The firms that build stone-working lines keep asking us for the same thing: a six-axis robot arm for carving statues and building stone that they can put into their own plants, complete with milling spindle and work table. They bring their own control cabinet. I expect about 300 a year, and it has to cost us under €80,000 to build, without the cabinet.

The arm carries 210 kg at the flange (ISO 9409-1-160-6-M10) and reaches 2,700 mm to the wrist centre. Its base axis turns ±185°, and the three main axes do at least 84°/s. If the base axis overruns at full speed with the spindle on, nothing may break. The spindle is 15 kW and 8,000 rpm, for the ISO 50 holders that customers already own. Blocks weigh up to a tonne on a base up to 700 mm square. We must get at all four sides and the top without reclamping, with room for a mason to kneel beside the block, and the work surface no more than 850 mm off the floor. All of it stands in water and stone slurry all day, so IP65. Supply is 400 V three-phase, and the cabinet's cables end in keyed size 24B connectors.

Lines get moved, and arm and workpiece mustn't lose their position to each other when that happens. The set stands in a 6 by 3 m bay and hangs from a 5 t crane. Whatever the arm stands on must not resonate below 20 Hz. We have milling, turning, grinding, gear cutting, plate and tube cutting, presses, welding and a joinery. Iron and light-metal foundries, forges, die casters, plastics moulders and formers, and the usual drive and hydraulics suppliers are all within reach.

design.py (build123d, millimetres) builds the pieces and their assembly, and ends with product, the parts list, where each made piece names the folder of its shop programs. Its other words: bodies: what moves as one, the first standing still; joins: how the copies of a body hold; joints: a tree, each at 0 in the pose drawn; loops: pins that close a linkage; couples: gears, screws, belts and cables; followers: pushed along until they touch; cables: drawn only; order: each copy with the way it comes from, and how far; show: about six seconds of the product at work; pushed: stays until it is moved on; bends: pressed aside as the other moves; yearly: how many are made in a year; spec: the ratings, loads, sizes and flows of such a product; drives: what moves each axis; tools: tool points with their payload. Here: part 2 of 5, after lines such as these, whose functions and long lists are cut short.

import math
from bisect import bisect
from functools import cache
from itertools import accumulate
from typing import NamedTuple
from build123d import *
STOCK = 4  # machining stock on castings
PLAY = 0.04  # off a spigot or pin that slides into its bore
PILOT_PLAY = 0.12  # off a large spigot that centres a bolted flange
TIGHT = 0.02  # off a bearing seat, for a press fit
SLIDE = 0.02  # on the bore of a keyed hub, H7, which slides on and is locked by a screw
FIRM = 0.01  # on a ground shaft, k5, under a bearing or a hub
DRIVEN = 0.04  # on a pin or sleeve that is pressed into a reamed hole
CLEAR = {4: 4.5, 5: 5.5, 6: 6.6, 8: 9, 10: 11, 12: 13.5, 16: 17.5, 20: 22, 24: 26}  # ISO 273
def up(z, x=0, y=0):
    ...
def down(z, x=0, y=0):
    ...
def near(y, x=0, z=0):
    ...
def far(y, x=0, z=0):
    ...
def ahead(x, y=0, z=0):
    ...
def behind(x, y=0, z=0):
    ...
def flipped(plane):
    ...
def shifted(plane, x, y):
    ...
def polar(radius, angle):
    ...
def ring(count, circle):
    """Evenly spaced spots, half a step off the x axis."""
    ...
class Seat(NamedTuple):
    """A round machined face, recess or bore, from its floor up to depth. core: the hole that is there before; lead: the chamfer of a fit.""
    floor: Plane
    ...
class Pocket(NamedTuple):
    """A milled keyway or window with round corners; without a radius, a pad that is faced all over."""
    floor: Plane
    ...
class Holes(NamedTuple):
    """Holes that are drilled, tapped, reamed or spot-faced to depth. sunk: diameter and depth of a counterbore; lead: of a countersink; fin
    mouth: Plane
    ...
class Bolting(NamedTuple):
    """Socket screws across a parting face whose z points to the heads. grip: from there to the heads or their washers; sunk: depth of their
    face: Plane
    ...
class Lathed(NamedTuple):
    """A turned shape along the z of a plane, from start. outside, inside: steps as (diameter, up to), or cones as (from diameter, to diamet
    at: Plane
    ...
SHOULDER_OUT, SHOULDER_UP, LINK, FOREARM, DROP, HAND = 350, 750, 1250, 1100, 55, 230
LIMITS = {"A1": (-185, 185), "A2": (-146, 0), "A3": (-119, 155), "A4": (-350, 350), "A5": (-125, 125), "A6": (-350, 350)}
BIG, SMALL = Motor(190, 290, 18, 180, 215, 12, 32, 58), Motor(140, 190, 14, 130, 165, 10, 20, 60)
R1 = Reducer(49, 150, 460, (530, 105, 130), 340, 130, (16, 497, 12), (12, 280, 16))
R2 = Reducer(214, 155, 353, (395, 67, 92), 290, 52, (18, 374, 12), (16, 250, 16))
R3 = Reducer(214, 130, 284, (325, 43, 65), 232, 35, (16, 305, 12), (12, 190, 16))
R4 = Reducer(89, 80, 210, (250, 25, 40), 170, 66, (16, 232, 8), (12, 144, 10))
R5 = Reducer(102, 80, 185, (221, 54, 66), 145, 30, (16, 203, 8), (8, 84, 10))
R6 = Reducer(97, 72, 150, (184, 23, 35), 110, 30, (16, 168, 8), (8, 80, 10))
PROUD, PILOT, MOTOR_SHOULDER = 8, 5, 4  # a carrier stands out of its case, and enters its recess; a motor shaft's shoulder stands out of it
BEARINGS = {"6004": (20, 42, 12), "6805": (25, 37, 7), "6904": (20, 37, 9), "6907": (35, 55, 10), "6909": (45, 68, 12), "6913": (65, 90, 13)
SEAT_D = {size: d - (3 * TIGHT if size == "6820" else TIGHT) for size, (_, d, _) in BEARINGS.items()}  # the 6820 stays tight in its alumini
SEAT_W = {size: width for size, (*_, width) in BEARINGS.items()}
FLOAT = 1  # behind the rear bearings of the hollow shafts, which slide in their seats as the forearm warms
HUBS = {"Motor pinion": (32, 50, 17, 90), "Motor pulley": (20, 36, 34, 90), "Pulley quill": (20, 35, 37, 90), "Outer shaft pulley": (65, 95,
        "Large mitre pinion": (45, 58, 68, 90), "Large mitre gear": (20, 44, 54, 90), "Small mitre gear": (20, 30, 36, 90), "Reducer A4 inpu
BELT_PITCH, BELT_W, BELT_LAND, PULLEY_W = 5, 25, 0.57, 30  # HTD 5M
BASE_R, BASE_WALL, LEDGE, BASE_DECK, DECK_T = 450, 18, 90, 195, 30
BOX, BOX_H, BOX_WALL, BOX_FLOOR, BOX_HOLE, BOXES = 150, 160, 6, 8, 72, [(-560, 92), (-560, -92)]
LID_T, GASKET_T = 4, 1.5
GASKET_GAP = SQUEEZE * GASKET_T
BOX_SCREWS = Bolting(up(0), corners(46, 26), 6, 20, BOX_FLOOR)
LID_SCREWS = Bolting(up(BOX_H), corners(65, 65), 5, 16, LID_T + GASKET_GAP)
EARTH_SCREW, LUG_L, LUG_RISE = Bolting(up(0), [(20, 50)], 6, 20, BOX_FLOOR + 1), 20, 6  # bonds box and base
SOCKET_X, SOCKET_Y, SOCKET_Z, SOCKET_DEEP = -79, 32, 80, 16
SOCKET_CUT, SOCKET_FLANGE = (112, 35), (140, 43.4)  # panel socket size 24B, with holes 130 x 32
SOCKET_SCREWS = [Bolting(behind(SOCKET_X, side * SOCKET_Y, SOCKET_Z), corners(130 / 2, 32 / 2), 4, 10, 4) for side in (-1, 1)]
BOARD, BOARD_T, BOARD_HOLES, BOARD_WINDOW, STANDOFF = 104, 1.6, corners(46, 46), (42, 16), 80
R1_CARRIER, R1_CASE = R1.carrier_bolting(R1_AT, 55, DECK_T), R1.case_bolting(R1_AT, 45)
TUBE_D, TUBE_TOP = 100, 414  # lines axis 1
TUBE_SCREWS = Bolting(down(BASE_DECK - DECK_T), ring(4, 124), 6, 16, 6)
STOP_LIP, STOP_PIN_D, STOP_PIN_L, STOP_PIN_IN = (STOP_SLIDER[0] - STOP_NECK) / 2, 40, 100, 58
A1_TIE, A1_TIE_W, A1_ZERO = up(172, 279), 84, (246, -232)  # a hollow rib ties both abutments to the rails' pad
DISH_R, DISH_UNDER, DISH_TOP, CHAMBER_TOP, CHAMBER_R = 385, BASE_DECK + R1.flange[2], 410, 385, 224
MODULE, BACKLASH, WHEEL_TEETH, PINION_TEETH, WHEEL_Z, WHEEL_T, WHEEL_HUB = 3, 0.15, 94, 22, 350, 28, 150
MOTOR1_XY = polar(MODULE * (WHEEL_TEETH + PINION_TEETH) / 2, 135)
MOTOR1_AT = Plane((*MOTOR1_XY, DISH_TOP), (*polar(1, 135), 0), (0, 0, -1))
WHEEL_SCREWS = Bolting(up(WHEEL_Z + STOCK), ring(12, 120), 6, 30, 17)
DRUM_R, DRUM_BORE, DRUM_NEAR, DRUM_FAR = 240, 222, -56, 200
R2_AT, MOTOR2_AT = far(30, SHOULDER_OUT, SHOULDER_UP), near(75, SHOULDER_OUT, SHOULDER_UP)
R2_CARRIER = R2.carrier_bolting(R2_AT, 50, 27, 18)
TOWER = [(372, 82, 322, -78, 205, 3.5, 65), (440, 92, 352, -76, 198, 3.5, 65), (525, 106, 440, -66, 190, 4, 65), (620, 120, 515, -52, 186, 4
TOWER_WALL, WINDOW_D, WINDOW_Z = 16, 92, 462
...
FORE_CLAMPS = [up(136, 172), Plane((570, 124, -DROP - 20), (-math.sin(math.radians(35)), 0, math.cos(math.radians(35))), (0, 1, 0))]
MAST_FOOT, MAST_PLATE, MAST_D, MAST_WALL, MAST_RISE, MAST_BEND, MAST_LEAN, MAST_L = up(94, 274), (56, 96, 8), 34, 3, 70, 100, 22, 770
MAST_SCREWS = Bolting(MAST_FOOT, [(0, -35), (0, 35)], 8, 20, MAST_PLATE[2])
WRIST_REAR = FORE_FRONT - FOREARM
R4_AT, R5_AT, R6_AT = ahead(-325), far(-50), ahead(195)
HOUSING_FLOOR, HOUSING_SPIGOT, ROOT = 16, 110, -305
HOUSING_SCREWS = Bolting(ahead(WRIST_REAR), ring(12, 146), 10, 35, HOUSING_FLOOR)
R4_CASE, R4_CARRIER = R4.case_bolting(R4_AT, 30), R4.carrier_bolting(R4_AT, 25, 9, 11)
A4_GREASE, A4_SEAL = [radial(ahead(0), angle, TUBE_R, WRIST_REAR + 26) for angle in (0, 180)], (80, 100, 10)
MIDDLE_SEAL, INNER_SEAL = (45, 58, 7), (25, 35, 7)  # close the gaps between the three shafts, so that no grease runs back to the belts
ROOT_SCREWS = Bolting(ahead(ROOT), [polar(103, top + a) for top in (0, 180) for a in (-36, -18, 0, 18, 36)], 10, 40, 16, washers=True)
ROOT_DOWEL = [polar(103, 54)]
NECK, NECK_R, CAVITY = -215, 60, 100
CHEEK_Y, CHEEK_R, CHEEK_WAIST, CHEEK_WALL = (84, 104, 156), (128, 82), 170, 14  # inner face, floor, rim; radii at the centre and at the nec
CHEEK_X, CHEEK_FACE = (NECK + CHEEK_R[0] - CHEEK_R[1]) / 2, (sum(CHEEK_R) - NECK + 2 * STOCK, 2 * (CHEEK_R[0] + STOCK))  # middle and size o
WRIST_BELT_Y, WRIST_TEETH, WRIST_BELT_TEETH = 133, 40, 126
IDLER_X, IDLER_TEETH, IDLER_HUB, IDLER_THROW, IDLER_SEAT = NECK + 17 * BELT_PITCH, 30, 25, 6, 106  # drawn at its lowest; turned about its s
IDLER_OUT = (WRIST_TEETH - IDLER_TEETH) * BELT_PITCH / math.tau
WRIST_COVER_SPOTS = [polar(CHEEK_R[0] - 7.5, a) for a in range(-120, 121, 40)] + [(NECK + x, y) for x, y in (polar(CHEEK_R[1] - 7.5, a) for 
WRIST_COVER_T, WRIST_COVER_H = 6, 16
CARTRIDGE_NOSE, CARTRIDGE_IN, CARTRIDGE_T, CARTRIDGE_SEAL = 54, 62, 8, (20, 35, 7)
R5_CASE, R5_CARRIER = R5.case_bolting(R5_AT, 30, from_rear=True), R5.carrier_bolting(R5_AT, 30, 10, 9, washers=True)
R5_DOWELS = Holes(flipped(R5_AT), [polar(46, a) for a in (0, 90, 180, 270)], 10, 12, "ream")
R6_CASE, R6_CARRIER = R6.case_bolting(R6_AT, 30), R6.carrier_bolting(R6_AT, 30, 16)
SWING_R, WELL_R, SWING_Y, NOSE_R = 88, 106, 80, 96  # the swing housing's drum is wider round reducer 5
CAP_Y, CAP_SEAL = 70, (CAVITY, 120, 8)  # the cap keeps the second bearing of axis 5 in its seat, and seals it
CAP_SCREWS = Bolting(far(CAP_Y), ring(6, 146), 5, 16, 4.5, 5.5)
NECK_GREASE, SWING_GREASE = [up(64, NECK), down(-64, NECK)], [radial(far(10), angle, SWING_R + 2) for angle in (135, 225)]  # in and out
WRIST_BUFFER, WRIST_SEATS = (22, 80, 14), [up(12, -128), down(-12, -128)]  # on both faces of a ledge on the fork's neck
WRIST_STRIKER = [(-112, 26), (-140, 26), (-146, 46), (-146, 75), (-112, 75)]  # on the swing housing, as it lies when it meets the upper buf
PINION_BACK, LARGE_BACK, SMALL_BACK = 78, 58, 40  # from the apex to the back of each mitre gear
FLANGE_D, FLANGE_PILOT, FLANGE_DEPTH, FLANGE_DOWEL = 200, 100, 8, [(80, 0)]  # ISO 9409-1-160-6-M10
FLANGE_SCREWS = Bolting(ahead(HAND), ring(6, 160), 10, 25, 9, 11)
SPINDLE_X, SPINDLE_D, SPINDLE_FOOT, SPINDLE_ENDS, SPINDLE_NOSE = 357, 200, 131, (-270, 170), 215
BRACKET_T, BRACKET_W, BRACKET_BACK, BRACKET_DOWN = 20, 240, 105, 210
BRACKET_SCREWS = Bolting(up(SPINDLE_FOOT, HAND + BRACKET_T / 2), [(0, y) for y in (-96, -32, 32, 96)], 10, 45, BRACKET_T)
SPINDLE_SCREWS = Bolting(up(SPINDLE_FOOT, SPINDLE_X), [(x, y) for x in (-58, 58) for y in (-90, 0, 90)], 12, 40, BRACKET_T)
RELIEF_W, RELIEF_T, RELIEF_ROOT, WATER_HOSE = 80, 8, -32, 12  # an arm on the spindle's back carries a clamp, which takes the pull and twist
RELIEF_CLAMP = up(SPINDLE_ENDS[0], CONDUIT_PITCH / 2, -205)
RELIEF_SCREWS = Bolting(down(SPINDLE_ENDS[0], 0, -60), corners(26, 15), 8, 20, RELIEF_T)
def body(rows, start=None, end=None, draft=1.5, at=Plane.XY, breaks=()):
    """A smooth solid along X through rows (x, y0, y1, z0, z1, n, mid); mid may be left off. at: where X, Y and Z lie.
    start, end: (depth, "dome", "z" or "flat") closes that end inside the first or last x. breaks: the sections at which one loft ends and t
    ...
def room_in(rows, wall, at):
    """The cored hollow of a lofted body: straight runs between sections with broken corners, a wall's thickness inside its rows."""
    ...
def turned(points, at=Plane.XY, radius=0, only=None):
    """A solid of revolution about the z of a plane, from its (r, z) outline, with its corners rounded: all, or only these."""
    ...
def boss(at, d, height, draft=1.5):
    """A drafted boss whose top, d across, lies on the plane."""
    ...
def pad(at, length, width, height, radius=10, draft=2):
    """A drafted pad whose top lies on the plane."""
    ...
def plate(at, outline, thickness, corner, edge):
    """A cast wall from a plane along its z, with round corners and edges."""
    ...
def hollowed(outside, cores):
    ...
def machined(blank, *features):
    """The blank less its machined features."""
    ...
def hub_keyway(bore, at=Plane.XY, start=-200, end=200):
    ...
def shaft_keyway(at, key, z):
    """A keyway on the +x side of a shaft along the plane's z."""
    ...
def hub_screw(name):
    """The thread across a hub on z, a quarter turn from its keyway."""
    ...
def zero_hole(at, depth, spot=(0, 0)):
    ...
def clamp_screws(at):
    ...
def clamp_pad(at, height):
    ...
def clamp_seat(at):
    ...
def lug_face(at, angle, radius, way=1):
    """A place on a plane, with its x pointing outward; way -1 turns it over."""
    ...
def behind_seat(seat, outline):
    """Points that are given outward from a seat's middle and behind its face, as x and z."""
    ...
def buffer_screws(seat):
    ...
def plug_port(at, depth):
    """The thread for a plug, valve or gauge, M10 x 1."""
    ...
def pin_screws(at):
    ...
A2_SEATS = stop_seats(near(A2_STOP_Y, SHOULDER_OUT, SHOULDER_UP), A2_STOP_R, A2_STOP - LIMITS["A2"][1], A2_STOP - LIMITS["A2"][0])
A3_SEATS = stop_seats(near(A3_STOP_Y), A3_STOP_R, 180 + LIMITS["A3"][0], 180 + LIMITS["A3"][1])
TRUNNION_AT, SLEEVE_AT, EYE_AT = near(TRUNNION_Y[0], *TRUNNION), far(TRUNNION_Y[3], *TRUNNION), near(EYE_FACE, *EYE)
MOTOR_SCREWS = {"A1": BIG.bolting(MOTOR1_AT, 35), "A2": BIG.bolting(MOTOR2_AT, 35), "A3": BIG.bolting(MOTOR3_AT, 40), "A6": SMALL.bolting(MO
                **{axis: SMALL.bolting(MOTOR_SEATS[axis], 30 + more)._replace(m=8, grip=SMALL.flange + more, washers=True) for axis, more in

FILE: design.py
def box_core():
    """The box's inside, between the posts for its lid screws, and the hole in its floor."""
    inside = BOX - 2 * BOX_WALL - 8
    with BuildPart() as room:
        add(pad(down(BOX_FLOOR + 2), inside, inside, BOX_H + STOCK - BOX_FLOOR - 2, 8, 1))
        add([boss(up(BOX_H + 40, *spot), 17, BOX_H + 40, 1) for spot in LID_SCREWS.spots], mode=Mode.SUBTRACT)
        add([boss(down(-30), BOX_HOLE - 1, 45, 1), pad(up(BOX_H + 40), 90, 90, 42)])
    return room.part


def box_body():
    with BuildPart() as box:
        add(pad(down(-STOCK), BOX - 8, BOX - 8, BOX_H + 2 * STOCK, 10, 1))
        add(pad(down(-STOCK, SOCKET_X + 7.5), 19, 116, BOX_H + 2 * STOCK, 4, 1))
    return box.part


@cache
def box_casting():
    return hollowed(box_body(), box_core())


BOX_CUTS = [
    Pocket(down(0), BOX + 20, BOX + 4), Pocket(up(BOX_H), BOX + 24, BOX + 12), *[Holes(up(BOX_FLOOR + 3), spots, 16, 3, "spot") for spots in (BOX_SCREWS.spots + EARTH_SCREW.spots, BOARD_HOLES)],
    BOX_SCREWS._replace(spots=BOX_SCREWS.spots + EARTH_SCREW.spots).clear(), LID_SCREWS.tapped(), Holes(down(0), BOARD_HOLES, 3, BOX_FLOOR + 2, "tap"), Pocket(behind(SOCKET_X, 0, BOX_H / 2), BOX_H + 24, 126, 7),
    *[Pocket(s.face.offset(-SOCKET_DEEP - 2), *SOCKET_CUT, SOCKET_DEEP + 2, 6) for s in SOCKET_SCREWS], *[s.tapped() for s in SOCKET_SCREWS]]


def make_terminal_box():
    return machined(box_casting(), *BOX_CUTS)


def box_top(thickness, window=0):
    with BuildPart() as top:
        with BuildSketch():
            RectangleRounded(BOX, BOX, 12)
            if window:
                RectangleRounded(window, window, 22, mode=Mode.SUBTRACT)
            with Locations(*LID_SCREWS.spots):
                Circle(CLEAR[LID_SCREWS.m] / 2, mode=Mode.SUBTRACT)
        extrude(amount=thickness)
    return top.part


def make_box_lid():
    return box_top(LID_T)


def make_box_gasket():
    return box_top(GASKET_T, BOX - 20)


def make_resolver_board():
    with BuildPart() as board:
        with BuildSketch():
            Rectangle(BOARD, BOARD)
            RectangleRounded(*BOARD_WINDOW, 3, mode=Mode.SUBTRACT)
            with Locations(*BOARD_HOLES):
                Circle(1.6, mode=Mode.SUBTRACT)
        extrude(amount=BOARD_T)
    return board.part


TUBE_UNDER = BASE_DECK - DECK_T
CABLE_TUBE = Lathed(Plane.XY, TUBE_UNDER - TUBE_SCREWS.grip, [(138, TUBE_UNDER), (TUBE_D - PILOT_PLAY, TUBE_TOP)], [(90, TUBE_TOP)], 1)


def make_cable_tube():
    return machined(CABLE_TUBE.solid(), TUBE_SCREWS.clear())


# ---------------------------------------------------------------- carousel


def drum(radius, y0, y1):
    return boss(near(y0, SHOULDER_OUT, SHOULDER_UP), 2 * radius, y1 - y0, 0)


@cache
def carousel_casting():
    under, top, web_near, web_far = DISH_UNDER - STOCK, DISH_TOP - 5, R2_AT.origin.Y - PILOT - STOCK, MOTOR2_AT.origin.Y + STOCK
    upright = Plane((0, 0, 0), (0, 0, 1), (0, 1, 0))
    dish = turned([(0, under), (272, under), (275, 388), (296, 388), (366, 338), (367, DISH_UNDER), (DISH_R, DISH_UNDER), (DISH_R - 1, 347), (300, top), (0, top)], radius=10, only=[(DISH_R - 1, 347), (300, top)])
    with BuildPart() as carousel:
        add(body(TOWER, at=upright))
        add(room_in(TOWER_CORE, TOWER_WALL, upright), mode=Mode.SUBTRACT)
        add(plate(near(WALL_Y[1]), WALL, WALL_Y[1] - WALL_Y[0], 30, 8))
        add([plate(near(ABUTMENT_Y[1]), behind_seat(seat, ABUTMENT), ABUTMENT_Y[1] - ABUTMENT_Y[0], 5, 2) for seat in A2_SEATS])
        add(pad(lug_face(near(DRUM_NEAR, SHOULDER_OUT, SHOULDER_UP), A2_ZERO[1], A2_ZERO[0] - 12), 52, 28, ABUTMENT_Y[1] - DRUM_NEAR, 13))
        add(drum(DRUM_BORE + 4, -200, 300), mode=Mode.SUBTRACT)
        add([dish, boss(DOG_AT.offset(STOCK), DOG_BOSS, 72), boss(down(DISH_UNDER, *A1_ZERO), 28, 52), boss(A1_ZERO_AT, 28, 26)])
        for angle in LUG_RIBS:
            with BuildSketch(Plane.XZ.rotated((0, 0, angle))):
                Polygon((266, 332), (372, 332), (372, 341), (294, 396), (266, 396), align=None)
            extrude(amount=RIB_T / 2, both=True)
        # the shoulder drum, open on both sides of the web that carries reducer and motor
        rims = [(DRUM_R, DRUM_NEAR), (DRUM_R - 2, DRUM_FAR)]
        add(turned([(0, web_near), (158, web_near), (170, 40), (DRUM_BORE - 7, 40), (DRUM_BORE - 2, 35), (DRUM_BORE, DRUM_NEAR), rims[0], (DRUM_R + 1, 50), rims[1], (DRUM_BORE, DRUM_FAR),
                    (DRUM_BORE - 3, 67), (DRUM_BORE - 8, 62), (160, 62), (150, web_far), (0, web_far)], far(0, SHOULDER_OUT, SHOULDER_UP), 6, rims))
        # the outer lug of the counterbalance, its floor, the bridge over it and the trunnion's bosses
        add(plate(near(LUG_Y[1]), LUG, LUG_Y[1] - LUG_Y[0], 22, 8))
        add(plate(up(396), [(-392, LUG_Y[0] + 12), (-150, LUG_Y[0] + 12), (-150, WALL_Y[1] - 10), (-392, WALL_Y[1] - 10)], 18, 10, 5))
        add(pad(near(LUG_Y[0] + 12, TRUNNION[0], BRIDGE_Z), BRIDGE_W, BRIDGE_T, WALL_Y[1] - LUG_Y[0] - 22, 7, 0))
        add(boss(TRUNNION_AT.offset(STOCK), 76, TRUNNION_Y[1] - LUG_BACK - TRUNNION_Y[0] + STOCK, 3))
        add([boss(near(TRUNNION_Y[2] + LUG_BACK, *TRUNNION), 76, 40, 8), boss(SLEEVE_AT.offset(STOCK), 68, 30, 6)])
        add([boss(shifted(FORK_POCKET_TAPS.mouth, *spot), 40, 8, 12) for spot in FORK_POCKET_TAPS.spots])
        add(pad(flipped(MOTOR1_AT).offset(STOCK), BIG.side, BIG.side, 22, 24))
        add(clamp_pad(CAROUSEL_CLAMP, 16))
        add(turned([(0, under - 10), (CHAMBER_R + 2, under - 10), (CHAMBER_R, CHAMBER_TOP - 5), (CHAMBER_R - 5, CHAMBER_TOP), (0, CHAMBER_TOP)]), mode=Mode.SUBTRACT)
        add([boss(up(DISH_TOP + 10), TUBE_D + 6, 60, 0), boss(up(DISH_TOP + 10, *MOTOR1_XY), 80, 60, 0), drum(32, 0, 100)], mode=Mode.SUBTRACT)
        add([boss(near(-100, CAROUSEL_CLAMP.origin.X + 20, WINDOW_Z), WINDOW_D, 110, 0), boss(behind(70, 30, WINDOW_Z + 10), WINDOW_D + 14, 90, 0)], mode=Mode.SUBTRACT)
    return carousel.part


CAROUSEL_CUTS = [
    Seat(down(DISH_UNDER), 556, core=2 * CHAMBER_R), Seat(down(BASE_DECK + R1.length + 1), R1.body, R1.length - R1.flange[2] + 1, 2 * CHAMBER_R, 1), R1_CASE.tapped(),
    Seat(down(CHAMBER_TOP + 12), 120, 13, TUBE_D + 6), TOWER_DRAIN,
    Pocket(flipped(MOTOR1_AT), BIG.side + 4, BIG.side + 4), Seat(flipped(MOTOR1_AT).offset(-PILOT), BIG.pilot, PILOT, 80, 1), MOTOR_SCREWS["A1"].tapped(),
    Seat(GREASE_PLUG, 32), plug_port(GREASE_PLUG, GREASE_PLUG.origin.Z - CHAMBER_TOP + 3), *clamp_seat(CAROUSEL_CLAMP),
    Seat(flipped(R2_AT).offset(PILOT), 330, core=64), Seat(flipped(R2_AT), R2.carrier, PILOT, 64, 1),
    *[buffer_screws(seat).tapped() for seat in A2_SEATS], zero_hole(far(ABUTMENT_Y[1], SHOULDER_OUT, SHOULDER_UP), ABUTMENT_Y[1] - DRUM_NEAR + 1, polar(A2_ZERO[0], -A2_ZERO[1])),
    Seat(DOG_AT, DOG_BOSS + 6), Holes(DOG_AT, [(0, 0)], STOP_PIN_D, STOP_PIN_IN, "ream"), zero_hole(A1_ZERO_AT, A1_ZERO_AT.origin.Z - DISH_UNDER + 1),
    Seat(TRUNNION_AT, 82), Holes(TRUNNION_AT, [(0, 0)], LUG_BORE, TRUNNION_Y[3] - TRUNNION_Y[0] + STOCK + 1, "ream"), pin_screws(TRUNNION_AT).tapped(), FORK_POCKET_TAPS,
    Seat(flipped(MOTOR2_AT), 312, core=64), Seat(flipped(MOTOR2_AT).offset(-PILOT), BIG.pilot, PILOT, 64, 1), R2_CARRIER.clear(), MOTOR_SCREWS["A2"].tapped(), Seat(SLEEVE_AT, 74)]


def make_carousel():
    return machined(carousel_casting(), DISH_TOOLING, *CAROUSEL_CUTS)


def tooth_gaps(teeth):
    """The gaps between involute teeth of 20 degrees, with a tooth on the x axis."""
    pitch, involute = MODULE * teeth / 2, lambda a: math.tan(a) - a
    base, tip, root = pitch * math.cos(math.radians(20)), pitch + MODULE + 0.2, pitch - 1.25 * MODULE
    half = lambda r: math.degrees((math.pi * MODULE / 2 + BACKLASH) / (2 * pitch) - involute(math.radians(20)) + involute(math.acos(min(base / r, 1))))
    start = max(base, root)
    with BuildSketch() as gap:
        with BuildLine():
            for side in (-1, 1):
                ThreePointArc(*[polar(r, side * half(r)) for r in (start, (start + tip) / 2, tip)])
                if start > root:
                    Line(polar(root, side * half(root)), polar(start, side * half(start)))
            for r in (root, tip):
                ThreePointArc(*[polar(r, side * half(r)) for side in (-1, 0, 1)])
        make_face()
    return [Rot(0, 0, (k + 0.5) * 360 / teeth) * gap.face() for k in range(teeth)]


WHEEL = Lathed(Plane.XY, WHEEL_Z, [(MODULE * (WHEEL_TEETH + 2), WHEEL_Z + WHEEL_T)], [(WHEEL_HUB, WHEEL_Z + STOCK), (104, WHEEL_Z + STOCK + WHEEL_SCREWS.grip), (133, WHEEL_Z + WHEEL_T)])
PINION = Lathed(Plane.XY, MOTOR_SHOULDER, [(HUBS["Motor pinion"][1], DISH_TOP - WHEEL_Z - WHEEL_T - 2), (MODULE * (PINION_TEETH + 2), DISH_TOP - WHEEL_Z)], [(BIG.shaft + SLIDE, DISH_TOP - WHEEL_Z)])


def make_centre_wheel():
    with BuildPart() as wheel:
        add(WHEEL.solid())
        add([Solid.extrude(gap, (0, 0, DISH_TOP)) for gap in tooth_gaps(WHEEL_TEETH)], mode=Mode.SUBTRACT)
    return machined(wheel.part, WHEEL_SCREWS.clear())


def make_motor_pinion():
    with BuildPart() as pinion:
        add(PINION.solid())
        add([Solid.extrude(gap, (0, 0, DISH_TOP)) for gap in tooth_gaps(PINION_TEETH)], mode=Mode.SUBTRACT)
        add(hub_keyway(BIG.shaft), mode=Mode.SUBTRACT)
    return machined(pinion.part, hub_screw("Motor pinion"))


# ---------------------------------------------------------------- link arm


def scoop(more=0):
    """Sweeps the shoulder end back to the disc, and leaves the ear for the counterbalance."""
    return turned([(0, -more), (SCOOP_R + more - 14, -more), (SCOOP_R + more, 14), (SCOOP_R + more + 16, 220), (0, 220)], near(DISC_Y[1] + 1, *SCOOP_AT))


def eye_slot():
    """The gap between the ear's cheeks, in which the rod swings, and the cored hole for its pin."""
    with BuildPart() as slot:
        with BuildSketch(near(BALANCER_Y, *EYE)):
            Circle(50)
            with Locations(Rot(0, 0, 24) * Pos(0, 32)):
                RectangleRounded(300, 116, 10)
        extrude(amount=EYE_SLOT / 2, both=True)
        add(boss(EYE_AT.offset(20), PIN_D - 7, 20 + BALANCER_Y - EYE_FACE, 0))
    return slot.part


A2_STRIKER, A3_STRIKER = lug_face(near(DISC_Y[0] - 2), A2_STOP, A2_STOP_R - 11, -1), far(R3_SEAT - STOCK, LINK - A3_STOP_R - 1)
A3_EAR = lug_face(near(A3_STOP_Y - 26, LINK), A3_ZERO[1] - 90, A3_ZERO[0] - 9, -1)


@cache
def link_room():
    with BuildPart() as room:
        add(room_in(LINK_ROWS[1:-1], LINK_WALL - 1, Plane.XZ))
        add([scoop(LINK_WALL), boss(near(-400, *EYE), 124, 400, 0), boss(near(DISC_Y[1] - 3), 2 * DISC_R + 6, 100, 0), boss(near(-400, LINK), 2 * COVER_R + 6, 400, 0)], mode=Mode.SUBTRACT)
        add(boss(A3_STRIKER, 50, 200, 0), mode=Mode.SUBTRACT)  # leaves a pillar that ties the striker to the outer wall
        add(room.solids().sort_by(SortBy.VOLUME)[-1], mode=Mode.REPLACE)
        add([eye_slot(), *[boss(far(-80, x), CORE_HOLE_D - 4, LINK_PARTING - 80, 1) for x in CORE_HOLES]])
    return room.part


@cache
def link_body():
    face, back = DISC_Y[0] + STOCK, DISC_Y[1]
    with BuildPart() as link:
        add(body(LINK_ROWS, **LINK_ENDS))
        add(scoop(), mode=Mode.SUBTRACT)
        add(turned([(0, face), (DISC_R - 2, face), (DISC_R, back + 14), (DISC_R - 14, back), (0, back)], far(0)))
        add([boss(EYE_AT.offset(STOCK), 80, 60, 6), boss(far(EYE_FLOOR + 22, *EYE), 50, 36, 10)])
        add([boss(near(ELBOW_FACE - STOCK, LINK), 2 * COVER_R + 6, 60, 12), boss(far(R3_Y + PILOT + STOCK + 6, LINK), R3.body, 40, 12)])
        add([*[clamp_pad(at, 40) for at in LINK_CLAMPS], *[boss(taps.mouth, 40, 42, 8) for taps in LIFTING_TAPS]])
        add([pad(A2_STRIKER, 96, STRIKER_W - 1, 90, 8), pad(A3_STRIKER, 66, STRIKER_W - 2, 60, 8), pad(A3_EAR, 54, 34, LINK_PARTING + A3_EAR.origin.Y, 16)])
    return link.part


def link_cores():
    """The hollow with the slot for the rod, and the wells of both joints."""
    floor = R2_AT.origin.Y - R2.length - 1
    with BuildPart() as well:
        add([boss(far(R3_Y - R3_CARRIER.grip - STOCK, LINK), ELBOW_WELL - 2, 110, 1), boss(far(-170, LINK), 118, 90, 1)])
    return [link_room(), boss(near(floor - 2), R2.body - 2 * STOCK - 6, 120), well.part]


@cache
def link_casting():
    return hollowed(link_body(), link_cores())


LINK_CUTS = [
    Seat(R2_CASE.face, 2 * DISC_R + 4, core=R2.body - 2 * STOCK), Seat(far(R2_AT.origin.Y - R2.length - 1), R2.body, R2.length - R2.flange[2] + 1, R2.body - 2 * STOCK - 6, 1), R2_CASE.tapped(),
    Seat(far(R3_Y + PILOT, LINK), R3.body + 10, 12, 120), Seat(far(R3_Y, LINK), R3.carrier, PILOT, 120, 1),
    Seat(COVER_SCREWS.face, 2 * COVER_R + 14, core=ELBOW_WELL), Seat(R3_CARRIER.face.offset(R3_CARRIER.grip), ELBOW_WELL - 4, core=120), R3_CARRIER.clear(), COVER_SCREWS.tapped(),
    Seat(EYE_AT, 86), Holes(EYE_AT, [(0, 0)], PIN_D, EYE_FLOOR - EYE_FACE, "ream"), pin_screws(EYE_AT).tapped(), *[cut for at in LINK_CLAMPS for cut in clamp_seat(at)],
    zero_hole(A2_STRIKER, 20, (A2_ZERO[0] - A2_STOP_R + 11, 0)), zero_hole(A3_EAR, LINK_PARTING + A3_EAR.origin.Y + 1, (9, 0)), *[plug_port(near(DISC_Y[1], *spot), 18) for spot in A2_GREASE], *LIFTING_TAPS, HEEL_DRAIN]


def make_link_arm():
    return machined(link_casting(), LINK_DRAINS, *LINK_CUTS)


ELBOW_COVER = Lathed(COVER_SCREWS.face, 0, [(2 * COVER_R, COVER_T)], edge=2)


def make_elbow_cover():
    return machined(ELBOW_COVER.solid(), COVER_SCREWS.clear())


# ---------------------------------------------------------------- forearm


def elbow_abutment():
    """The sector beside the reducer, whose two ends back the buffers of axis 3."""
    first, second = (behind_seat(seat, [(-75, 0), (36, 0)]) for seat in A3_SEATS)
    outline = [*first, *[polar(r, A3_ZERO[1] + angle) for r, angle in ((249, 15), (208, 15), (208, -15), (249, -15))], *second[::-1]]
    with BuildPart() as sector:
        add(plate(near(A3_STOP_Y + 52), outline, 52 + BUFFER[1] / 2, 5, 2))
        add(boss(far(R3_SEAT - STOCK), 2 * A3_STOP_R - BUFFER[0], 60, 0), mode=Mode.SUBTRACT)
    return sector.part


@cache
def forearm_body():
    seat, motor = R3_SEAT - STOCK, MOTOR3_AT.origin.Y + STOCK
    with BuildPart() as forearm:
        add(body(FORE_ROWS, at=Plane.XZ))
        add(turned([(0, seat), (167, seat), (170, -10), (166, 50), (146, 108), (132, motor), (0, motor)], far(0)))
        add(pad(PLATE_SCREWS.face.offset(STOCK), *PLATE, 28, PLATE_R, 0))
        add(Lathed(ahead(0, 0, -DROP), FORE_FRONT - 26, [(2 * TUBE_R, FORE_FRONT + STOCK)], edge=1).solid())
        add([elbow_abutment(), *[boss(at, BELT_WINDOW + 10, 24, 3) for at in BELT_WINDOWS]])
        add([*[clamp_pad(at, 56) for at in FORE_CLAMPS], pad(MAST_FOOT.offset(STOCK), *MAST_PLATE[:2], 46)])
    return forearm.part


@cache
def forearm_room():
    """The belt chamber and the shaft tunnel, with the bulkhead between them and every cored opening."""
    axis = ahead(0, 0, -DROP)
    with BuildPart() as room:
        add(room_in(FORE_ROWS, FORE_WALL - 1, Plane.XZ))
        add([boss(behind(FORE_REAR - 20), 800, 44, 0), boss(ahead(FORE_FRONT + 20), 800, 50, 0), boss(behind(BULKHEAD + 3), 800, 14, 0)], mode=Mode.SUBTRACT)
        add([boss(behind(BULKHEAD - STOCK, 0, -DROP), 114, 28, 0), boss(near(-200), 332, 106, 0), boss(far(200), 300, 108, 0)], mode=Mode.SUBTRACT)
        add(turned([(0, -200), (R3.body / 2 - STOCK, -200), (R3.body / 2 - STOCK, -78), (124, -60), (124, 92), (114, 102), (38, 102), (38, 180), (0, 180)], far(0)))
        add(pad(PLATE_SCREWS.face.offset(40), PLATE[0] - 64, PLATE[1] - 60, 72, 30, 0))
        add([boss(axis.offset(FORE_FRONT + 50), HOUSING_SPIGOT - 2 * STOCK, 100, 0), boss(axis.offset(BULKHEAD + 40), 82, 60, 0), *[boss(at.offset(30), BELT_WINDOW, 80, 0) for at in BELT_WINDOWS]])
    return room.part


@cache
def forearm_casting():
    return hollowed(forearm_body(), forearm_room())

FORE_CUTS = [
    Seat(near(R3_SEAT), 344, core=R3.body - 2 * STOCK), Seat(near(R3_Y + R3.length + 1), R3.body, R3.length - R3.flange[2] + 1, R3.body - 2 * STOCK, 1), R3_CASE.tapped(),
    *[buffer_screws(seat).tapped() for seat in A3_SEATS], zero_hole(near(A3_STOP_Y - BUFFER[1] / 2), 20, polar(*A3_ZERO)),
    Seat(flipped(MOTOR3_AT), 276, core=76), Seat(flipped(MOTOR3_AT).offset(-PILOT), BIG.pilot, PILOT, 76, 1), MOTOR_SCREWS["A3"].tapped(), *clamp_seat(FORE_CLAMPS[1]),
    *clamp_seat(FORE_CLAMPS[0]), Pocket(MAST_FOOT, MAST_PLATE[0] + 4, MAST_PLATE[1] + 4), MAST_SCREWS.tapped(),
    Pocket(PLATE_SCREWS.face, PLATE[0] + 4, PLATE[1] + 4), PLATE_SCREWS.tapped(), Holes(PLATE_SCREWS.face, PLATE_DOWELS, 8, 14, "ream"),
    Seat(behind(BULKHEAD, 0, -DROP), 118, core=82), Seat(behind(BULKHEAD + SEAT_W["6913"] + FLOAT, 0, -DROP), BEARINGS["6913"][1], SEAT_W["6913"] + FLOAT, 82, 1),
    Seat(ahead(FORE_FRONT, 0, -DROP), 2 * TUBE_R + 6, core=HOUSING_SPIGOT - 2 * STOCK), Seat(ahead(FORE_FRONT - 8, 0, -DROP), HOUSING_SPIGOT, 8, HOUSING_SPIGOT - 2 * STOCK, 1),
    HOUSING_SCREWS._replace(face=ahead(FORE_FRONT, 0, -DROP)).tapped()]


FORE_TOOLING = Holes(flipped(MOTOR3_AT).offset(STOCK), ring(4, 130), 8, 32)  # under motor 3; they hold the casting while reducer 3's seat is cut


def make_forearm():
    return machined(forearm_casting(), FORE_TOOLING, *FORE_CUTS)


PLATE_CUTS = [
    *[Seat(flipped(MOTOR_SEATS[axis]).offset(-STOCK), SMALL.pilot + play, STOCK, 0, 0.5) for axis, play in (("A5", BELT_PLAY), ("A6", 0))],
    *[Seat(flipped(WRIST_MOTORS[axis]).offset(-PLATE_T - 0.5), 62, PLATE_T - STOCK + 0.5) for axis in ("A5", "A6")],
    Seat(flipped(MOTOR_SEATS["A4"]).offset(-PLATE_T - 0.5), QUILL_BOSS + BELT_PLAY, PLATE_T + 0.5),
    *[MOTOR_SCREWS[axis].tapped(PLATE_T) for axis in WRIST_MOTORS], PLATE_SCREWS.clear(), Holes(PLATE_SCREWS.face.offset(PLATE_T), PLATE_DOWELS, 8, PLATE_T + 1, "ream"),
    Seat(flipped(PLATE_SCREWS.face).offset(-SEAT_W["6909"] - FLOAT), BEARINGS["6909"][1], SEAT_W["6909"] + FLOAT, 62, 0.5)]


def plate_blank():
    with BuildPart() as blank:
        with BuildSketch(PLATE_SCREWS.face):
            RectangleRounded(*PLATE, PLATE_R)
        extrude(amount=PLATE_T)
    return blank.part


def make_motor_plate():
    return machined(plate_blank(), *PLATE_CUTS)


def mast_line():
    """The mast's centre line: upright from its foot, then leaning back."""
    with BuildLine(Plane.XZ) as line:
        foot = Line((0, 0), (0, MAST_RISE))
        bend = JernArc((0, MAST_RISE), (0, 1), MAST_BEND, MAST_LEAN)
        Line(bend @ 1, bend @ 1 + (bend % 1) * MAST_L)
    return line.wire()


def make_hose_mast():
    with BuildPart() as mast:
        with BuildSketch():
            Circle(MAST_D / 2)
            Circle(MAST_D / 2 - MAST_WALL, mode=Mode.SUBTRACT)
        sweep(path=mast_line())
    return mast.part


def make_mast_foot():
    with BuildPart() as foot:
        with BuildSketch():
            RectangleRounded(*MAST_PLATE[:2], 10)
            Circle(6, mode=Mode.SUBTRACT)
            with Locations(*MAST_SCREWS.spots):
                Circle(CLEAR[MAST_SCREWS.m] / 2, mode=Mode.SUBTRACT)
        extrude(amount=MAST_PLATE[2])
    return foot.part


# ---------------------------------------------------------------- wrist

# The three concentric shafts, along x from the wrist centre
PLATE_X, SHAFT5_END, SHAFT4_END = FORE_REAR - FOREARM, NECK - SMALL_BACK, R4_AT.origin.X - R4.length - 5
PULLEY5_X, PULLEY4_X, SLEEVE_X = BELT5_X - FOREARM, BELT4_X - FOREARM, PLATE_X - PLATE_T + SMALL.reach
SHAFT6_START, SHAFT6_RACE, SLEEVE_END = SLEEVE_X + 61, SHAFT5_END - SEAT_W["6904"], SLEEVE_X + 90
SHAFT4 = Lathed(ahead(0), PULLEY4_X, [(65 + FIRM, PULLEY4_X + PULLEY_W + 1 + SEAT_W["6913"]), (70, SHAFT4_END - 35), (65 + FIRM, SHAFT4_END)], [(52, SHAFT4_END)])
SHAFT5_TUBE, SHAFT5_JOINT, SHAFT5_SPIGOT = (49, 33), SHAFT5_END - 570, (41, 50)  # its rear half is a piece of its own, on a spigot that holds 400 N m
STEADY_X, MIDDLE_SEAL_X, INNER_SEAL_X = SHAFT5_JOINT + SHAFT5_SPIGOT[1] + 1, R4_AT.origin.X - 2 - MIDDLE_SEAL[2], SHAFT6_RACE - 1 - INNER_SEAL[2]  # a bearing at that joint steadies the inner shaft's middle
SHAFT5 = Lathed(ahead(0), SHAFT5_JOINT, [(SHAFT5_TUBE[0], MIDDLE_SEAL_X - 4), (45 + FIRM, SHAFT5_END)],
                [(SHAFT5_SPIGOT[0], STEADY_X), (SEAT_D["6805"], STEADY_X + SEAT_W["6805"]), (SHAFT5_TUBE[1], INNER_SEAL_X), (INNER_SEAL[1], SHAFT6_RACE), (SEAT_D["6904"], SHAFT5_END)])
SHAFT5_REAR = Lathed(ahead(0), PLATE_X - SEAT_W["6909"], [(45 + FIRM, PULLEY5_X + PULLEY_W), (SHAFT5_TUBE[0], SHAFT5_JOINT), (SHAFT5_SPIGOT[0] + DRIVEN, SHAFT5_JOINT + SHAFT5_SPIGOT[1])],
                     [(SHAFT5_TUBE[1], SHAFT5_JOINT + SHAFT5_SPIGOT[1])])
SHAFT6_D = 24.9  # straightened and ground, it passes through its steady; with the middle shaft it whirls at 5800 rpm, and it runs at 3000
SHAFT6 = Lathed(ahead(0), SHAFT6_START, [(20 + FIRM, SLEEVE_END), (SHAFT6_D, STEADY_X - 3), (25 + FIRM, STEADY_X + SEAT_W["6805"] + 3), (SHAFT6_D, SHAFT6_RACE), (20 + FIRM, NECK - 21.5)])
SLEEVE = Lathed(ahead(0), SLEEVE_X - 28, [(31, SLEEVE_END)], [(20, SHAFT6_START - 2), (20 - TIGHT, SLEEVE_END)])
PULLEY_SPACER = Lathed(Plane.XY, MOTOR_SHOULDER, [(30, BELT5_X - FORE_REAR + PLATE_T)], [(SMALL.shaft + 0.2, BELT5_X - FORE_REAR + PLATE_T)])
SHAFT4_KEYS = [shaft_keyway(ahead(0), "Outer shaft key", x) for x in (PULLEY4_X + PULLEY_W / 2, SHAFT4_END - 17)]
SHAFT5_KEYS = [shaft_keyway(ahead(0), "Middle shaft key", x) for x in (PULLEY5_X + PULLEY_W / 2, NECK - PINION_BACK + 14)]
SHAFT6_KEYS = [shaft_keyway(ahead(0), "Long key", SHAFT6_START + 14), shaft_keyway(ahead(0), "Short key", NECK - SMALL_BACK + 9)]
END_SCREW, END_WASHER = Bolting(ahead(NECK - 21.5), [(0, 0)], 8, 20, 2.5), (8.4, 24, 2)  # clamp the inner shaft's gear and bearing against its shoulder; ISO 7093


def make_outer_shaft():
    return machined(SHAFT4.solid(), *SHAFT4_KEYS)


def make_middle_shaft():
    return machined(SHAFT5.solid(), SHAFT5_KEYS[1])


def make_middle_shaft_end():
    return machined(SHAFT5_REAR.solid(), SHAFT5_KEYS[0])


def make_inner_shaft():
    return machined(SHAFT6.solid(), *SHAFT6_KEYS, END_SCREW.tapped())


def make_pulley_spacer():
    with BuildPart() as spacer:
        add(PULLEY_SPACER.solid())
        add(hub_keyway(SMALL.shaft), mode=Mode.SUBTRACT)
    return spacer.part


QUILL_RACES = (QUILL_FLANGE[1], QUILL_PULLEY_Z - 1 - SEAT_W["6907"])
QUILL = Lathed(Plane.XY, QUILL_RACES[0] - 4, [(39, QUILL_RACES[0]), (35 + FIRM, QUILL_PULLEY_Z - 1), (QUILL_SEAT + DRIVEN, QUILL_PULLEY_Z + PULLEY_W)], [(SMALL.shaft + SLIDE, QUILL_PULLEY_Z + PULLEY_W)])
QUILL_HOUSING = Lathed(Plane.XY, 0, [QUILL_FLANGE, (QUILL_BOSS, QUILL_PULLEY_Z - 1)],
                       [(SMALL.pilot, STOCK), (SEAT_D["6907"], QUILL_RACES[0] + SEAT_W["6907"]), (50, QUILL_RACES[1]), (SEAT_D["6907"], QUILL_PULLEY_Z - 1)])
QUILL_HOUSING_CUTS = [*[Pocket(lug_face(down(QUILL_FLANGE[1] + 0.5), 90 * k, SMALL.side / 2 + 14), 28, SMALL.side + 10, QUILL_FLANGE[1] + 0.5) for k in range(4)],
                      Holes(down(0), ring(4, SMALL.circle), CLEAR[SMALL.m], QUILL_FLANGE[1] + 1),
                      Holes(hub_screw("Pulley quill").mouth.offset((QUILL_BOSS - HUBS["Pulley quill"][1]) / 2), [(0, 0)], 10, 12)]  # the last reaches the quill's set screw


def make_pulley_quill():
    with BuildPart() as quill:
        add(QUILL.solid())
        add(hub_keyway(SMALL.shaft), mode=Mode.SUBTRACT)
    return machined(quill.part, hub_screw("Pulley quill"))


def make_quill_housing():
    return machined(QUILL_HOUSING.solid(), *QUILL_HOUSING_CUTS)


def make_coupling_sleeve():
    with BuildPart() as sleeve:
        add(SLEEVE.solid())
        add(hub_keyway(20, ahead(SLEEVE_X)), mode=Mode.SUBTRACT)
    return sleeve.part


R4_SEAT, ROLL_SKIRT = R4_CASE.face.origin.X, 10  # the roll flange's skirt keeps the spray off the reducer's seal
HOUSING = Lathed(ahead(0), WRIST_REAR - 6, [(HOUSING_SPIGOT - PILOT_PLAY, WRIST_REAR), (2 * TUBE_R, R4_SEAT - 40), (2 * TUBE_R, R4.flange[0], R4_SEAT - 26), (R4.flange[0], R4_SEAT)],
                 [(90, WRIST_REAR + HOUSING_FLOOR - A4_SEAL[2]), (A4_SEAL[1], WRIST_REAR + HOUSING_FLOOR), (R4.body, R4_SEAT)], 1)
HOUSING_CUTS = [HOUSING_SCREWS.clear(), R4_CASE.tapped(), *[plug_port(at, TUBE_R - R4.body / 2 + 3) for at in A4_GREASE], zero_hole(near(-R4.flange[0] / 2, R4_SEAT - 13), 10)]
ROLL_FLANGE = Lathed(ahead(0), R4_AT.origin.X - PILOT - ROLL_SKIRT, [(2 * TUBE_R, ROOT), (CAVITY - PLAY, ROOT + SEAT_W["6909"])],
                     [(R4.body + 8, R4_AT.origin.X - PILOT), (R4.carrier, R4_AT.origin.X), (62, ROOT), (SEAT_D["6909"], ROOT + SEAT_W["6909"])], 1)
ROLL_CUTS = [R4_CARRIER.clear(), ROOT_SCREWS.tapped(25), Holes(ahead(ROOT), ROOT_DOWEL, 8, 12, "ream"), zero_hole(near(-TUBE_R, ROOT - 13), 10)]


def make_wrist_housing():
    return machined(HOUSING.solid(), *HOUSING_CUTS)


def make_roll_flange():
    return machined(ROLL_FLANGE.solid(), *ROLL_CUTS)


def cheek(inset=0):
    """A cheek's outline: round at the wrist centre and at the neck, with a waist between."""
    big, small, waist = CHEEK_R[0] - inset, CHEEK_R[1] - inset, CHEEK_WAIST + inset
    x = ((big + waist) ** 2 - (small + waist) ** 2 + NECK ** 2) / (2 * NECK)
    hollow, neck = Vector(x, math.sqrt((big + waist) ** 2 - x * x)), Vector(NECK, 0)
    a, b, low = hollow.normalized() * big, neck + (hollow - neck).normalized() * small, hollow - Vector(0, waist)
    with BuildSketch() as outline:
        with BuildLine():
            ThreePointArc((a.X, -a.Y), (big, 0), a)
            ThreePointArc(a, low, b)
            ThreePointArc(b, (NECK - small, 0), (b.X, -b.Y))
            ThreePointArc((b.X, -b.Y), (low.X, -low.Y), (a.X, -a.Y))
        make_face()
    return outline.face()


def cheek_loft(at, *levels):
    """A solid through outlines of the cheek, each as (height, inset)."""
    return Solid.make_loft([(at.offset(height) * cheek(inset)).outer_wire() for height, inset in levels], ruled=True)


def fork_body():
    inner, _, rim = CHEEK_Y
    root_rows = [(ROOT + 8, -104, 104, -74, 74, 2.4), (ROOT + 35, -112, 112, -62, 62, 3.2), (ROOT + 62, -116, 116, -56, 56, 4), (NECK, -118, 118, -52, 52, 5)]
    with BuildPart() as fork:
        add(Lathed(ahead(0), ROOT - STOCK, [(2 * TUBE_R, ROOT + ROOT_SCREWS.grip + 3)], edge=2).solid())
        add(body(root_rows))
        add(turned([(0, -inner - 8), (76, -inner - 8), (NECK_R + 4, -58), (NECK_R, -36), (NECK_R, 36), (NECK_R + 4, 58), (76, inner + 8), (0, inner + 8)], far(0, NECK)))
        add([cheek_loft(side, (inner, 14), (inner + 4, 6), (inner + 13, -1), (rim + STOCK, 0.5)) for side in (near(0), far(0))])
        add(pad(ahead(WRIST_SEATS[0].origin.X + WRIST_BUFFER[0] / 2), 2 * WRIST_SEATS[0].origin.Z, WRIST_BUFFER[1] + 20, 51, 2, 0))
        add([boss(at, 24, 12, 10) for at in NECK_GREASE])
    return fork.part


def fork_core():
    """The belt chambers in both cheeks, the gear chamber in the neck, and the bores between them."""
    _, floor, rim = CHEEK_Y
    with BuildPart() as core:
        add([cheek_loft(side, (floor + STOCK, CHEEK_WALL), (rim + 40, CHEEK_WALL - 2)) for side in (near(0), far(0))])
        add([boss(near(-rim, NECK), CAVITY - 2 * STOCK, 2 * rim, 0), boss(near(-CARTRIDGE_IN + 2, NECK), CAVITY + 3, 2 * CARTRIDGE_IN - 4, 0)])
        add([boss(ahead(NECK), CAVITY - 2 * STOCK, 130, 0), boss(ahead(NECK), CAVITY + 2, NECK - ROOT - 14, 0)])
        add([boss(near(-rim), R5.body - 2 * STOCK, rim - 40, 0), boss(far(rim), CAVITY - 2 * STOCK, rim - 40, 0)])
    return core.part


@cache
def fork_casting():
    return hollowed(fork_body(), fork_core())


CARTRIDGES = {"A5": near(0, NECK), "A6": far(0, NECK), "centre": far(0)}


def cartridge_screws(at):
    return Bolting(at.offset(CHEEK_Y[1]), ring(4, 115), 6, 20, CARTRIDGE_T)


def cover_screws(side):
    return Bolting(side.offset(CHEEK_Y[2]), WRIST_COVER_SPOTS, 5, 16, GASKET_GAP + WRIST_COVER_T)


def idler_screw(side):
    return Bolting(side.offset(IDLER_SEAT), [(IDLER_X, IDLER_OUT + IDLER_THROW)], 8, 60, 48)


def wrist_buffer_screws(seat):
    return Bolting(seat, [(0, -28), (0, 28)], 6, 12, 3, WRIST_BUFFER[2] - 3)


FORK_CUTS = [
    Seat(behind(ROOT), 2 * TUBE_R + 6, core=CAVITY - 2 * STOCK), Seat(behind(ROOT + 15), CAVITY, 15, CAVITY - 2 * STOCK, 1), Holes(behind(ROOT), [(x, -y) for x, y in ROOT_DOWEL], 8, 20, "ream"),
    Holes(behind(ROOT), ROOT_SCREWS.spots, CLEAR[ROOT_SCREWS.m], 21),
    *[Pocket(side(way * 72, ROOT + ROOT_SCREWS.grip + 12), 24, 230, TUBE_R - 71, 10.5) for side, way in ((up, 1), (down, -1))],
    *[plug_port(at, 17) for at in NECK_GREASE], wrist_buffer_screws(WRIST_SEATS[0]).tapped(2 * WRIST_SEATS[0].origin.Z), zero_hole(up(CHEEK_R[0] + 1, 0, -CHEEK_Y[0] - 18), 8),
    *[Pocket(shifted(side, CHEEK_X, 0).offset(CHEEK_Y[2]), *CHEEK_FACE) for side in (near(0), far(0))],
    Seat(near(-CHEEK_Y[1]), R5.flange[0] + 2, core=R5.body - 2 * STOCK), Seat(near(1 - CHEEK_Y[0]), R5.body, CHEEK_Y[1] - CHEEK_Y[0] + 1, R5.body - 2 * STOCK, 1), R5_CASE.tapped(20),
    *[cut for at in CARTRIDGES.values() for cut in (Seat(at.offset(CHEEK_Y[1]), 132, core=CAVITY - 2 * STOCK), Seat(at.offset(CARTRIDGE_IN - 3), CAVITY, CHEEK_Y[1] - CARTRIDGE_IN + 3, CAVITY - 2 * STOCK, 1),
                                                    cartridge_screws(at).tapped())],
    *[cut for side in (near(0), far(0)) for cut in (cover_screws(side).tapped(), Seat(shifted(idler_screw(side).face, IDLER_X, IDLER_OUT), 2 * IDLER_HUB, 3), idler_screw(side).tapped())]]


def make_wrist_fork():
    return machined(fork_casting(), *FORK_CUTS)


def wrist_cover_body():
    with BuildPart() as cover:
        add(cheek_loft(Plane.XY, (-STOCK, 0), (WRIST_COVER_T, 0.5)))
        add(cheek_loft(Plane.XY, (WRIST_COVER_T - 1, 14), (WRIST_COVER_H - 4, 19), (WRIST_COVER_H - 1, 26), (WRIST_COVER_H, 36)))
    return cover.part


def wrist_cover_core():
    return cheek_loft(Plane.XY, (-STOCK - 20, 21), (-STOCK, 19), (WRIST_COVER_H - 6, 31))


@cache
def wrist_cover_casting():
    return hollowed(wrist_cover_body(), wrist_cover_core())


WRIST_COVER_CUTS = [Pocket(down(0, CHEEK_X), *CHEEK_FACE), Holes(down(0), WRIST_COVER_SPOTS, CLEAR[5], WRIST_COVER_T + 1)]


def make_wrist_cover():
    return machined(wrist_cover_casting(), *WRIST_COVER_CUTS)


def make_wrist_gasket():
    with BuildPart() as gasket:
        with BuildSketch():
            add(cheek(0.5))
            add(cheek(CHEEK_WALL + 1), mode=Mode.SUBTRACT)
            with Locations(*WRIST_COVER_SPOTS):
                Circle(CLEAR[5] / 2, mode=Mode.SUBTRACT)
        extrude(amount=GASKET_T, dir=(0, 0, 1))
    return gasket.part


# A cartridge carries a cross shaft in two bearings; both lie along z from the apex of their mitre pair
CARTRIDGE_OUT = WRIST_BELT_Y - 1
CARTRIDGE = Lathed(Plane.XY, CARTRIDGE_NOSE, [(CAVITY - PLAY / 2, CHEEK_Y[1]), (128, CHEEK_Y[1] + CARTRIDGE_T), (56, CARTRIDGE_OUT)],
                   [(80, CARTRIDGE_IN), (SEAT_D["6004"], CARTRIDGE_IN + SEAT_W["6004"]), (CARTRIDGE_SEAL[1], CARTRIDGE_OUT - SEAT_W["6004"]), (SEAT_D["6004"], CARTRIDGE_OUT)])
CROSS_SHAFTS = {size: Lathed(Plane.XY, back - 19, [(20 + FIRM, back), (26, CARTRIDGE_IN), (20 + FIRM, WRIST_BELT_Y + PULLEY_W)]) for size, back in (("large", LARGE_BACK), ("small", SMALL_BACK))}
CROSS_KEYS = {size: [shaft_keyway(Plane.XY, "Short key", shaft.start + 9), shaft_keyway(Plane.XY, "Long key", WRIST_BELT_Y + PULLEY_W / 2)] for size, shaft in CROSS_SHAFTS.items()}


def make_cartridge():
    return machined(CARTRIDGE.solid(), cartridge_screws(Plane.XY).clear())


def make_short_cross_shaft():
    return machined(CROSS_SHAFTS["large"].solid(), *CROSS_KEYS["large"])


def make_long_cross_shaft():
    return machined(CROSS_SHAFTS["small"].solid(), *CROSS_KEYS["small"])


R5_WALL, R6_SEAT = R5_AT.origin.Y + R5_CARRIER.grip + R5_CARRIER.sunk, R6_CASE.face.origin.X


def swing_body():
    with BuildPart() as swing:
        add(turned([(0, -SWING_Y), (WELL_R, -SWING_Y), (WELL_R + 1, -42), (SWING_R + 2, -24), (SWING_R, CAP_Y + STOCK), (0, CAP_Y + STOCK)], far(0), 5))
        add(turned([(0, 0), (74, 0), (76, 102), (82, 112), (83, 124), (NOSE_R, 134), (NOSE_R, R6_SEAT + STOCK), (0, R6_SEAT + STOCK)], ahead(0)))
        for side in (-1, 1):
            at = near(WRIST_BUFFER[1] / 2 + 2).rotated((0, side * (LIMITS["A5"][1] + STOP_GAP), 0))
            add(plate(at, [(x, side * z) for x, z in WRIST_STRIKER], WRIST_BUFFER[1] + 4, 3, 2))
    return swing.part


def swing_cores():
    """The gear chamber, and the well for the reducer of axis 5."""
    with BuildPart() as chamber:
        add(turned([(0, R5_WALL + 3), (56, R5_WALL + 3), (74, R5_WALL + 16), (74, 38), (58, 48), (58, SWING_Y + 40), (0, SWING_Y + 40)], far(0)))
        add(turned([(0, 50), (34, 50), (44, 100), (R6.body / 2 - STOCK, 120), (R6.body / 2 - STOCK, R6_SEAT + 40), (0, R6_SEAT + 40)], ahead(0)))
    return [chamber.part, boss(far(R5_AT.origin.Y - PILOT - 2), R5.body + 5, 70, 1)]


@cache
def swing_casting():
    return hollowed(swing_body(), swing_cores())


SWING_CUTS = [
    Seat(flipped(R5_AT).offset(PILOT), R5.body + 3, 3), Seat(flipped(R5_AT), R5.carrier, PILOT, 0, 1), R5_DOWELS,
    Seat(far(R5_WALL), 108, 4), R5_CARRIER.clear(), Holes(far(R5_WALL), [(0, 0)], 20, R5_WALL - R5_AT.origin.Y + 1),  # the grease reaches reducer 5 through the wall
    Seat(CAP_SCREWS.face, 2 * SWING_R + 4, 8, 116), Seat(far(CARTRIDGE_NOSE), SEAT_D["6820"], CAP_Y - CARTRIDGE_NOSE, 116, 1), CAP_SCREWS.tapped(),
    Seat(R6_CASE.face, 2 * NOSE_R + 6, core=R6.body - 2 * STOCK), Seat(R6_AT.offset(-R6.length - 1), R6.body, R6.length - R6.flange[2] + 1, R6.body - 2 * STOCK, 1), R6_CASE.tapped()]
SWING_HOLES = [*[plug_port(at, 20) for at in SWING_GREASE], zero_hole(up(WELL_R + 1, 0, -50), 8), zero_hole(up(NOSE_R, R6_SEAT - 15), 8)]
SEAL_CAP = Lathed(far(0), CARTRIDGE_NOSE + SEAT_W["6820"], [(BEARINGS["6820"][1] - PILOT_PLAY, CAP_Y), (2 * SWING_R - 4, SWING_Y)], [(116, SWING_Y - CAP_SEAL[2]), (CAP_SEAL[1], SWING_Y)])


def make_swing_housing():
    return machined(swing_casting(), *SWING_CUTS, *SWING_HOLES)


def make_seal_cap():
    return machined(SEAL_CAP.solid(), CAP_SCREWS.clear())


TOOL_FLANGE = Lathed(ahead(0), R6_SEAT + 14, [(FLANGE_D, HAND)], [(R6.flange[0] + 4, R6_AT.origin.X - PILOT), (R6.carrier, R6_AT.origin.X), (40, R6_AT.origin.X + R6_CARRIER.grip),
                                                                   (FLANGE_PILOT - 2, HAND - FLANGE_DEPTH), (FLANGE_PILOT, HAND)], 1)
FLANGE_CUTS = [R6_CARRIER.clear(), FLANGE_SCREWS.tapped(), Holes(ahead(HAND), FLANGE_DOWEL, 10, 12, "ream"), zero_hole(up(FLANGE_D / 2, HAND - 25), 10)]


def make_tool_flange():
    return machined(TOOL_FLANGE.solid(), *FLANGE_CUTS)


BRACKET_TOP_CUTS = [FLANGE_SCREWS.clear(), Holes(ahead(HAND + BRACKET_T), FLANGE_DOWEL, 10, BRACKET_T + 1, "ream"), BRACKET_SCREWS.tapped()]
BRACKET_SIDE_CUTS = [BRACKET_SCREWS.clear(), SPINDLE_SCREWS.clear()]
BRACKET_TOP_AT, BRACKET_SIDE_AT = ahead(HAND, 0, (SPINDLE_FOOT - BRACKET_BACK) / 2), up(SPINDLE_FOOT, HAND + BRACKET_DOWN / 2)


def make_bracket_top():
    with BuildPart() as top:
        with BuildSketch(BRACKET_TOP_AT):
            Rectangle(SPINDLE_FOOT + BRACKET_BACK, BRACKET_W)
            fillet(vertices().group_by(Axis.X)[0], 50)
        extrude(amount=BRACKET_T)
        with BuildSketch(behind(HAND)):  # enters the flange's pilot, ISO 9409-1
            Circle((FLANGE_PILOT - PILOT_PLAY) / 2)
        extrude(amount=FLANGE_DEPTH - 2)
    return machined(top.part, *BRACKET_TOP_CUTS)


def make_bracket_side():
    with BuildPart() as side:
        with BuildSketch(BRACKET_SIDE_AT):
            Rectangle(BRACKET_DOWN, BRACKET_W)
            fillet(vertices().group_by(Axis.X)[-1], 20)
        extrude(amount=BRACKET_T)
    return machined(side.part, *BRACKET_SIDE_CUTS)


RELIEF_CUTS = [RELIEF_SCREWS.clear(), clamp_screws(RELIEF_CLAMP).tapped(RELIEF_T)]


def make_relief_arm():
    x, y, z = RELIEF_CLAMP.origin
    with BuildPart() as arm:
        with BuildSketch(up(z - RELIEF_T)):
            with Locations((0, (RELIEF_ROOT + y) / 2)):
                Rectangle(RELIEF_W, RELIEF_ROOT - y)
            with Locations((x, y)):
                Rectangle(CLAMP_L + 24, CLAMP_W + 4)
            fillet(vertices(), 5)
        extrude(amount=RELIEF_T)
    return machined(arm.part, *RELIEF_CUTS)


# ---------------------------------------------------------------- counterbalance

NIPPLE_AT, BREATHER_AT, GALLERY_ENDS = behind(-BLOCK[0] / 2), behind(-BLOCK[0] / 2, 0, -28), (up(HEAD_SIZE[1] / 2, GALLERY_X), down(-HEAD_SIZE[1] / 2, GALLERY_X))
VALVE_AT, GAUGE_AT = (ahead(HEAD_X[1], 0, z) for z in (FLASK_Z, -FLASK_Z))
BLOCK_CUTS = [
    Seat(ahead(BLOCK[0] / 2 - BARREL_SEAT), BARREL_D, BARREL_SEAT, 0, 0.5), TIE_SCREWS.tapped(),
    plug_port(BREATHER_AT, 10), *[Holes(at, [(0, 0)], 5, BLOCK[0] / 2 + 1) for at in (BREATHER_AT, flipped(BREATHER_AT).offset(BLOCK[0]))],  # the room behind the piston breathes through a filter
    Holes(NIPPLE_AT, [(0, 0)], 6, 8, "tap"), Holes(NIPPLE_AT, [(0, 0)], 3, BLOCK[0] / 2 - 18),  # grease for the bushes
    *[Holes(side.offset(BLOCK[1] / 2), HOOD_SPOTS[:2], 6, 14, "tap") for side in (near(0), far(0))]]
BUSH_SEAT = 45
BLOCK_BORE = [Holes(near(-BLOCK[1] / 2), [(0, 0)], BUSH_SEAT, BLOCK[1] + 1, "ream", lead=0.5), Holes(far(BLOCK[1] / 2), [(0, 0)], BUSH_SEAT - 5, 4, lead=3)]
HEAD_CUTS = [
    Seat(behind(HEAD_X[0] + BARREL_SEAT), BARREL_D, BARREL_SEAT, 0, 0.5), Seat(behind(HEAD_X[0] + BARREL_SEAT + 1.9), 73.8, 1.9, 73), Seat(behind(GALLERY_X + 5), 48, GALLERY_X + 5 - HEAD_X[0] - BARREL_SEAT),
    Holes(behind(HEAD_X[0]), [(-FLASK_Z, 0), (FLASK_Z, 0)], PORT, 19, "tap", fine=1.5), Holes(behind(HEAD_X[0]), [(-FLASK_Z, 0), (FLASK_Z, 0)], 8, GALLERY_X + 3 - HEAD_X[0]),
    Seat(ahead(HEAD_X[1] - 16), 46, 16, 0, 0.5), Seat(ahead(GALLERY_X + 4), ROD_D + 0.5, HEAD_X[1] - 20 - GALLERY_X), TIE_SCREWS.clear()._replace(depth=HEAD_X[1] - HEAD_X[0] + 0.5), GLAND_SCREWS.tapped(),
    *[plug_port(at, 11) for at in (*GALLERY_ENDS, VALVE_AT, GAUGE_AT)], *[Holes(at, [(0, 0)], 8, HEAD_SIZE[1] / 2 - 22) for at in GALLERY_ENDS], *[Holes(at, [(0, 0)], 5, HEAD_X[1] - GALLERY_X) for at in (VALVE_AT, GAUGE_AT)],
    *[Holes(side.offset(HEAD_SIZE[0] / 2), HOOD_SPOTS[2:], 6, 12, "tap") for side in (near(0), far(0))]]
BARREL = Lathed(ahead(0), BLOCK[0] / 2 - BARREL_SEAT, [(BARREL_D - PLAY, BLOCK[0] / 2 + 2), (BARREL_D + 2, HEAD_X[0] - 2), (BARREL_D - PLAY, HEAD_X[0] + BARREL_SEAT)], [(BORE, HEAD_X[0] + BARREL_SEAT)])
WIPER, GLAND_END = (44, 7), HEAD_X[1] + 16  # ISO 6195 B; its scraper keeps the slurry out of the gland
GLAND_D, FOLDS, FOLD_PITCH, FOLD_DEPTH, FOLD_TAPER, GAITER_WALL = 74, 5, 12, 9, 1.5, 2  # a gaiter shields the gland; with the link upright, the rod end's shoulder folds it up
GLAND = Lathed(ahead(0), HEAD_X[1] - 7, [(46 - PLAY, HEAD_X[1]), (GLAND_D, HEAD_X[1] + GLAND_SCREWS.grip), (52, GLAND_END)], [(ROD_D + 2 * ROD_CHROME + GLAND_PLAY, GLAND_END - WIPER[1]), (WIPER[0], GLAND_END)])
ROD_IN, PISTON_WEB = 10, 18  # the rod's end centres the piston in a socket, H7, which is bored in one chucking with the outside
PISTON = Lathed(ahead(0), -PISTON_L, [(BORE - 0.08, 0)], [(27, -ROD_IN - PISTON_WEB), (CLEAR[16], -ROD_IN), (ROD_D + SLIDE, 0)])
PISTON_RING = Seat(ahead(-ROD_IN - 1.9), 26.8, 1.9, 26)  # an O-ring keeps the oil from the screw
PISTON_GROOVE = (BORE - 10, -12, -6)  # diameter, from, to
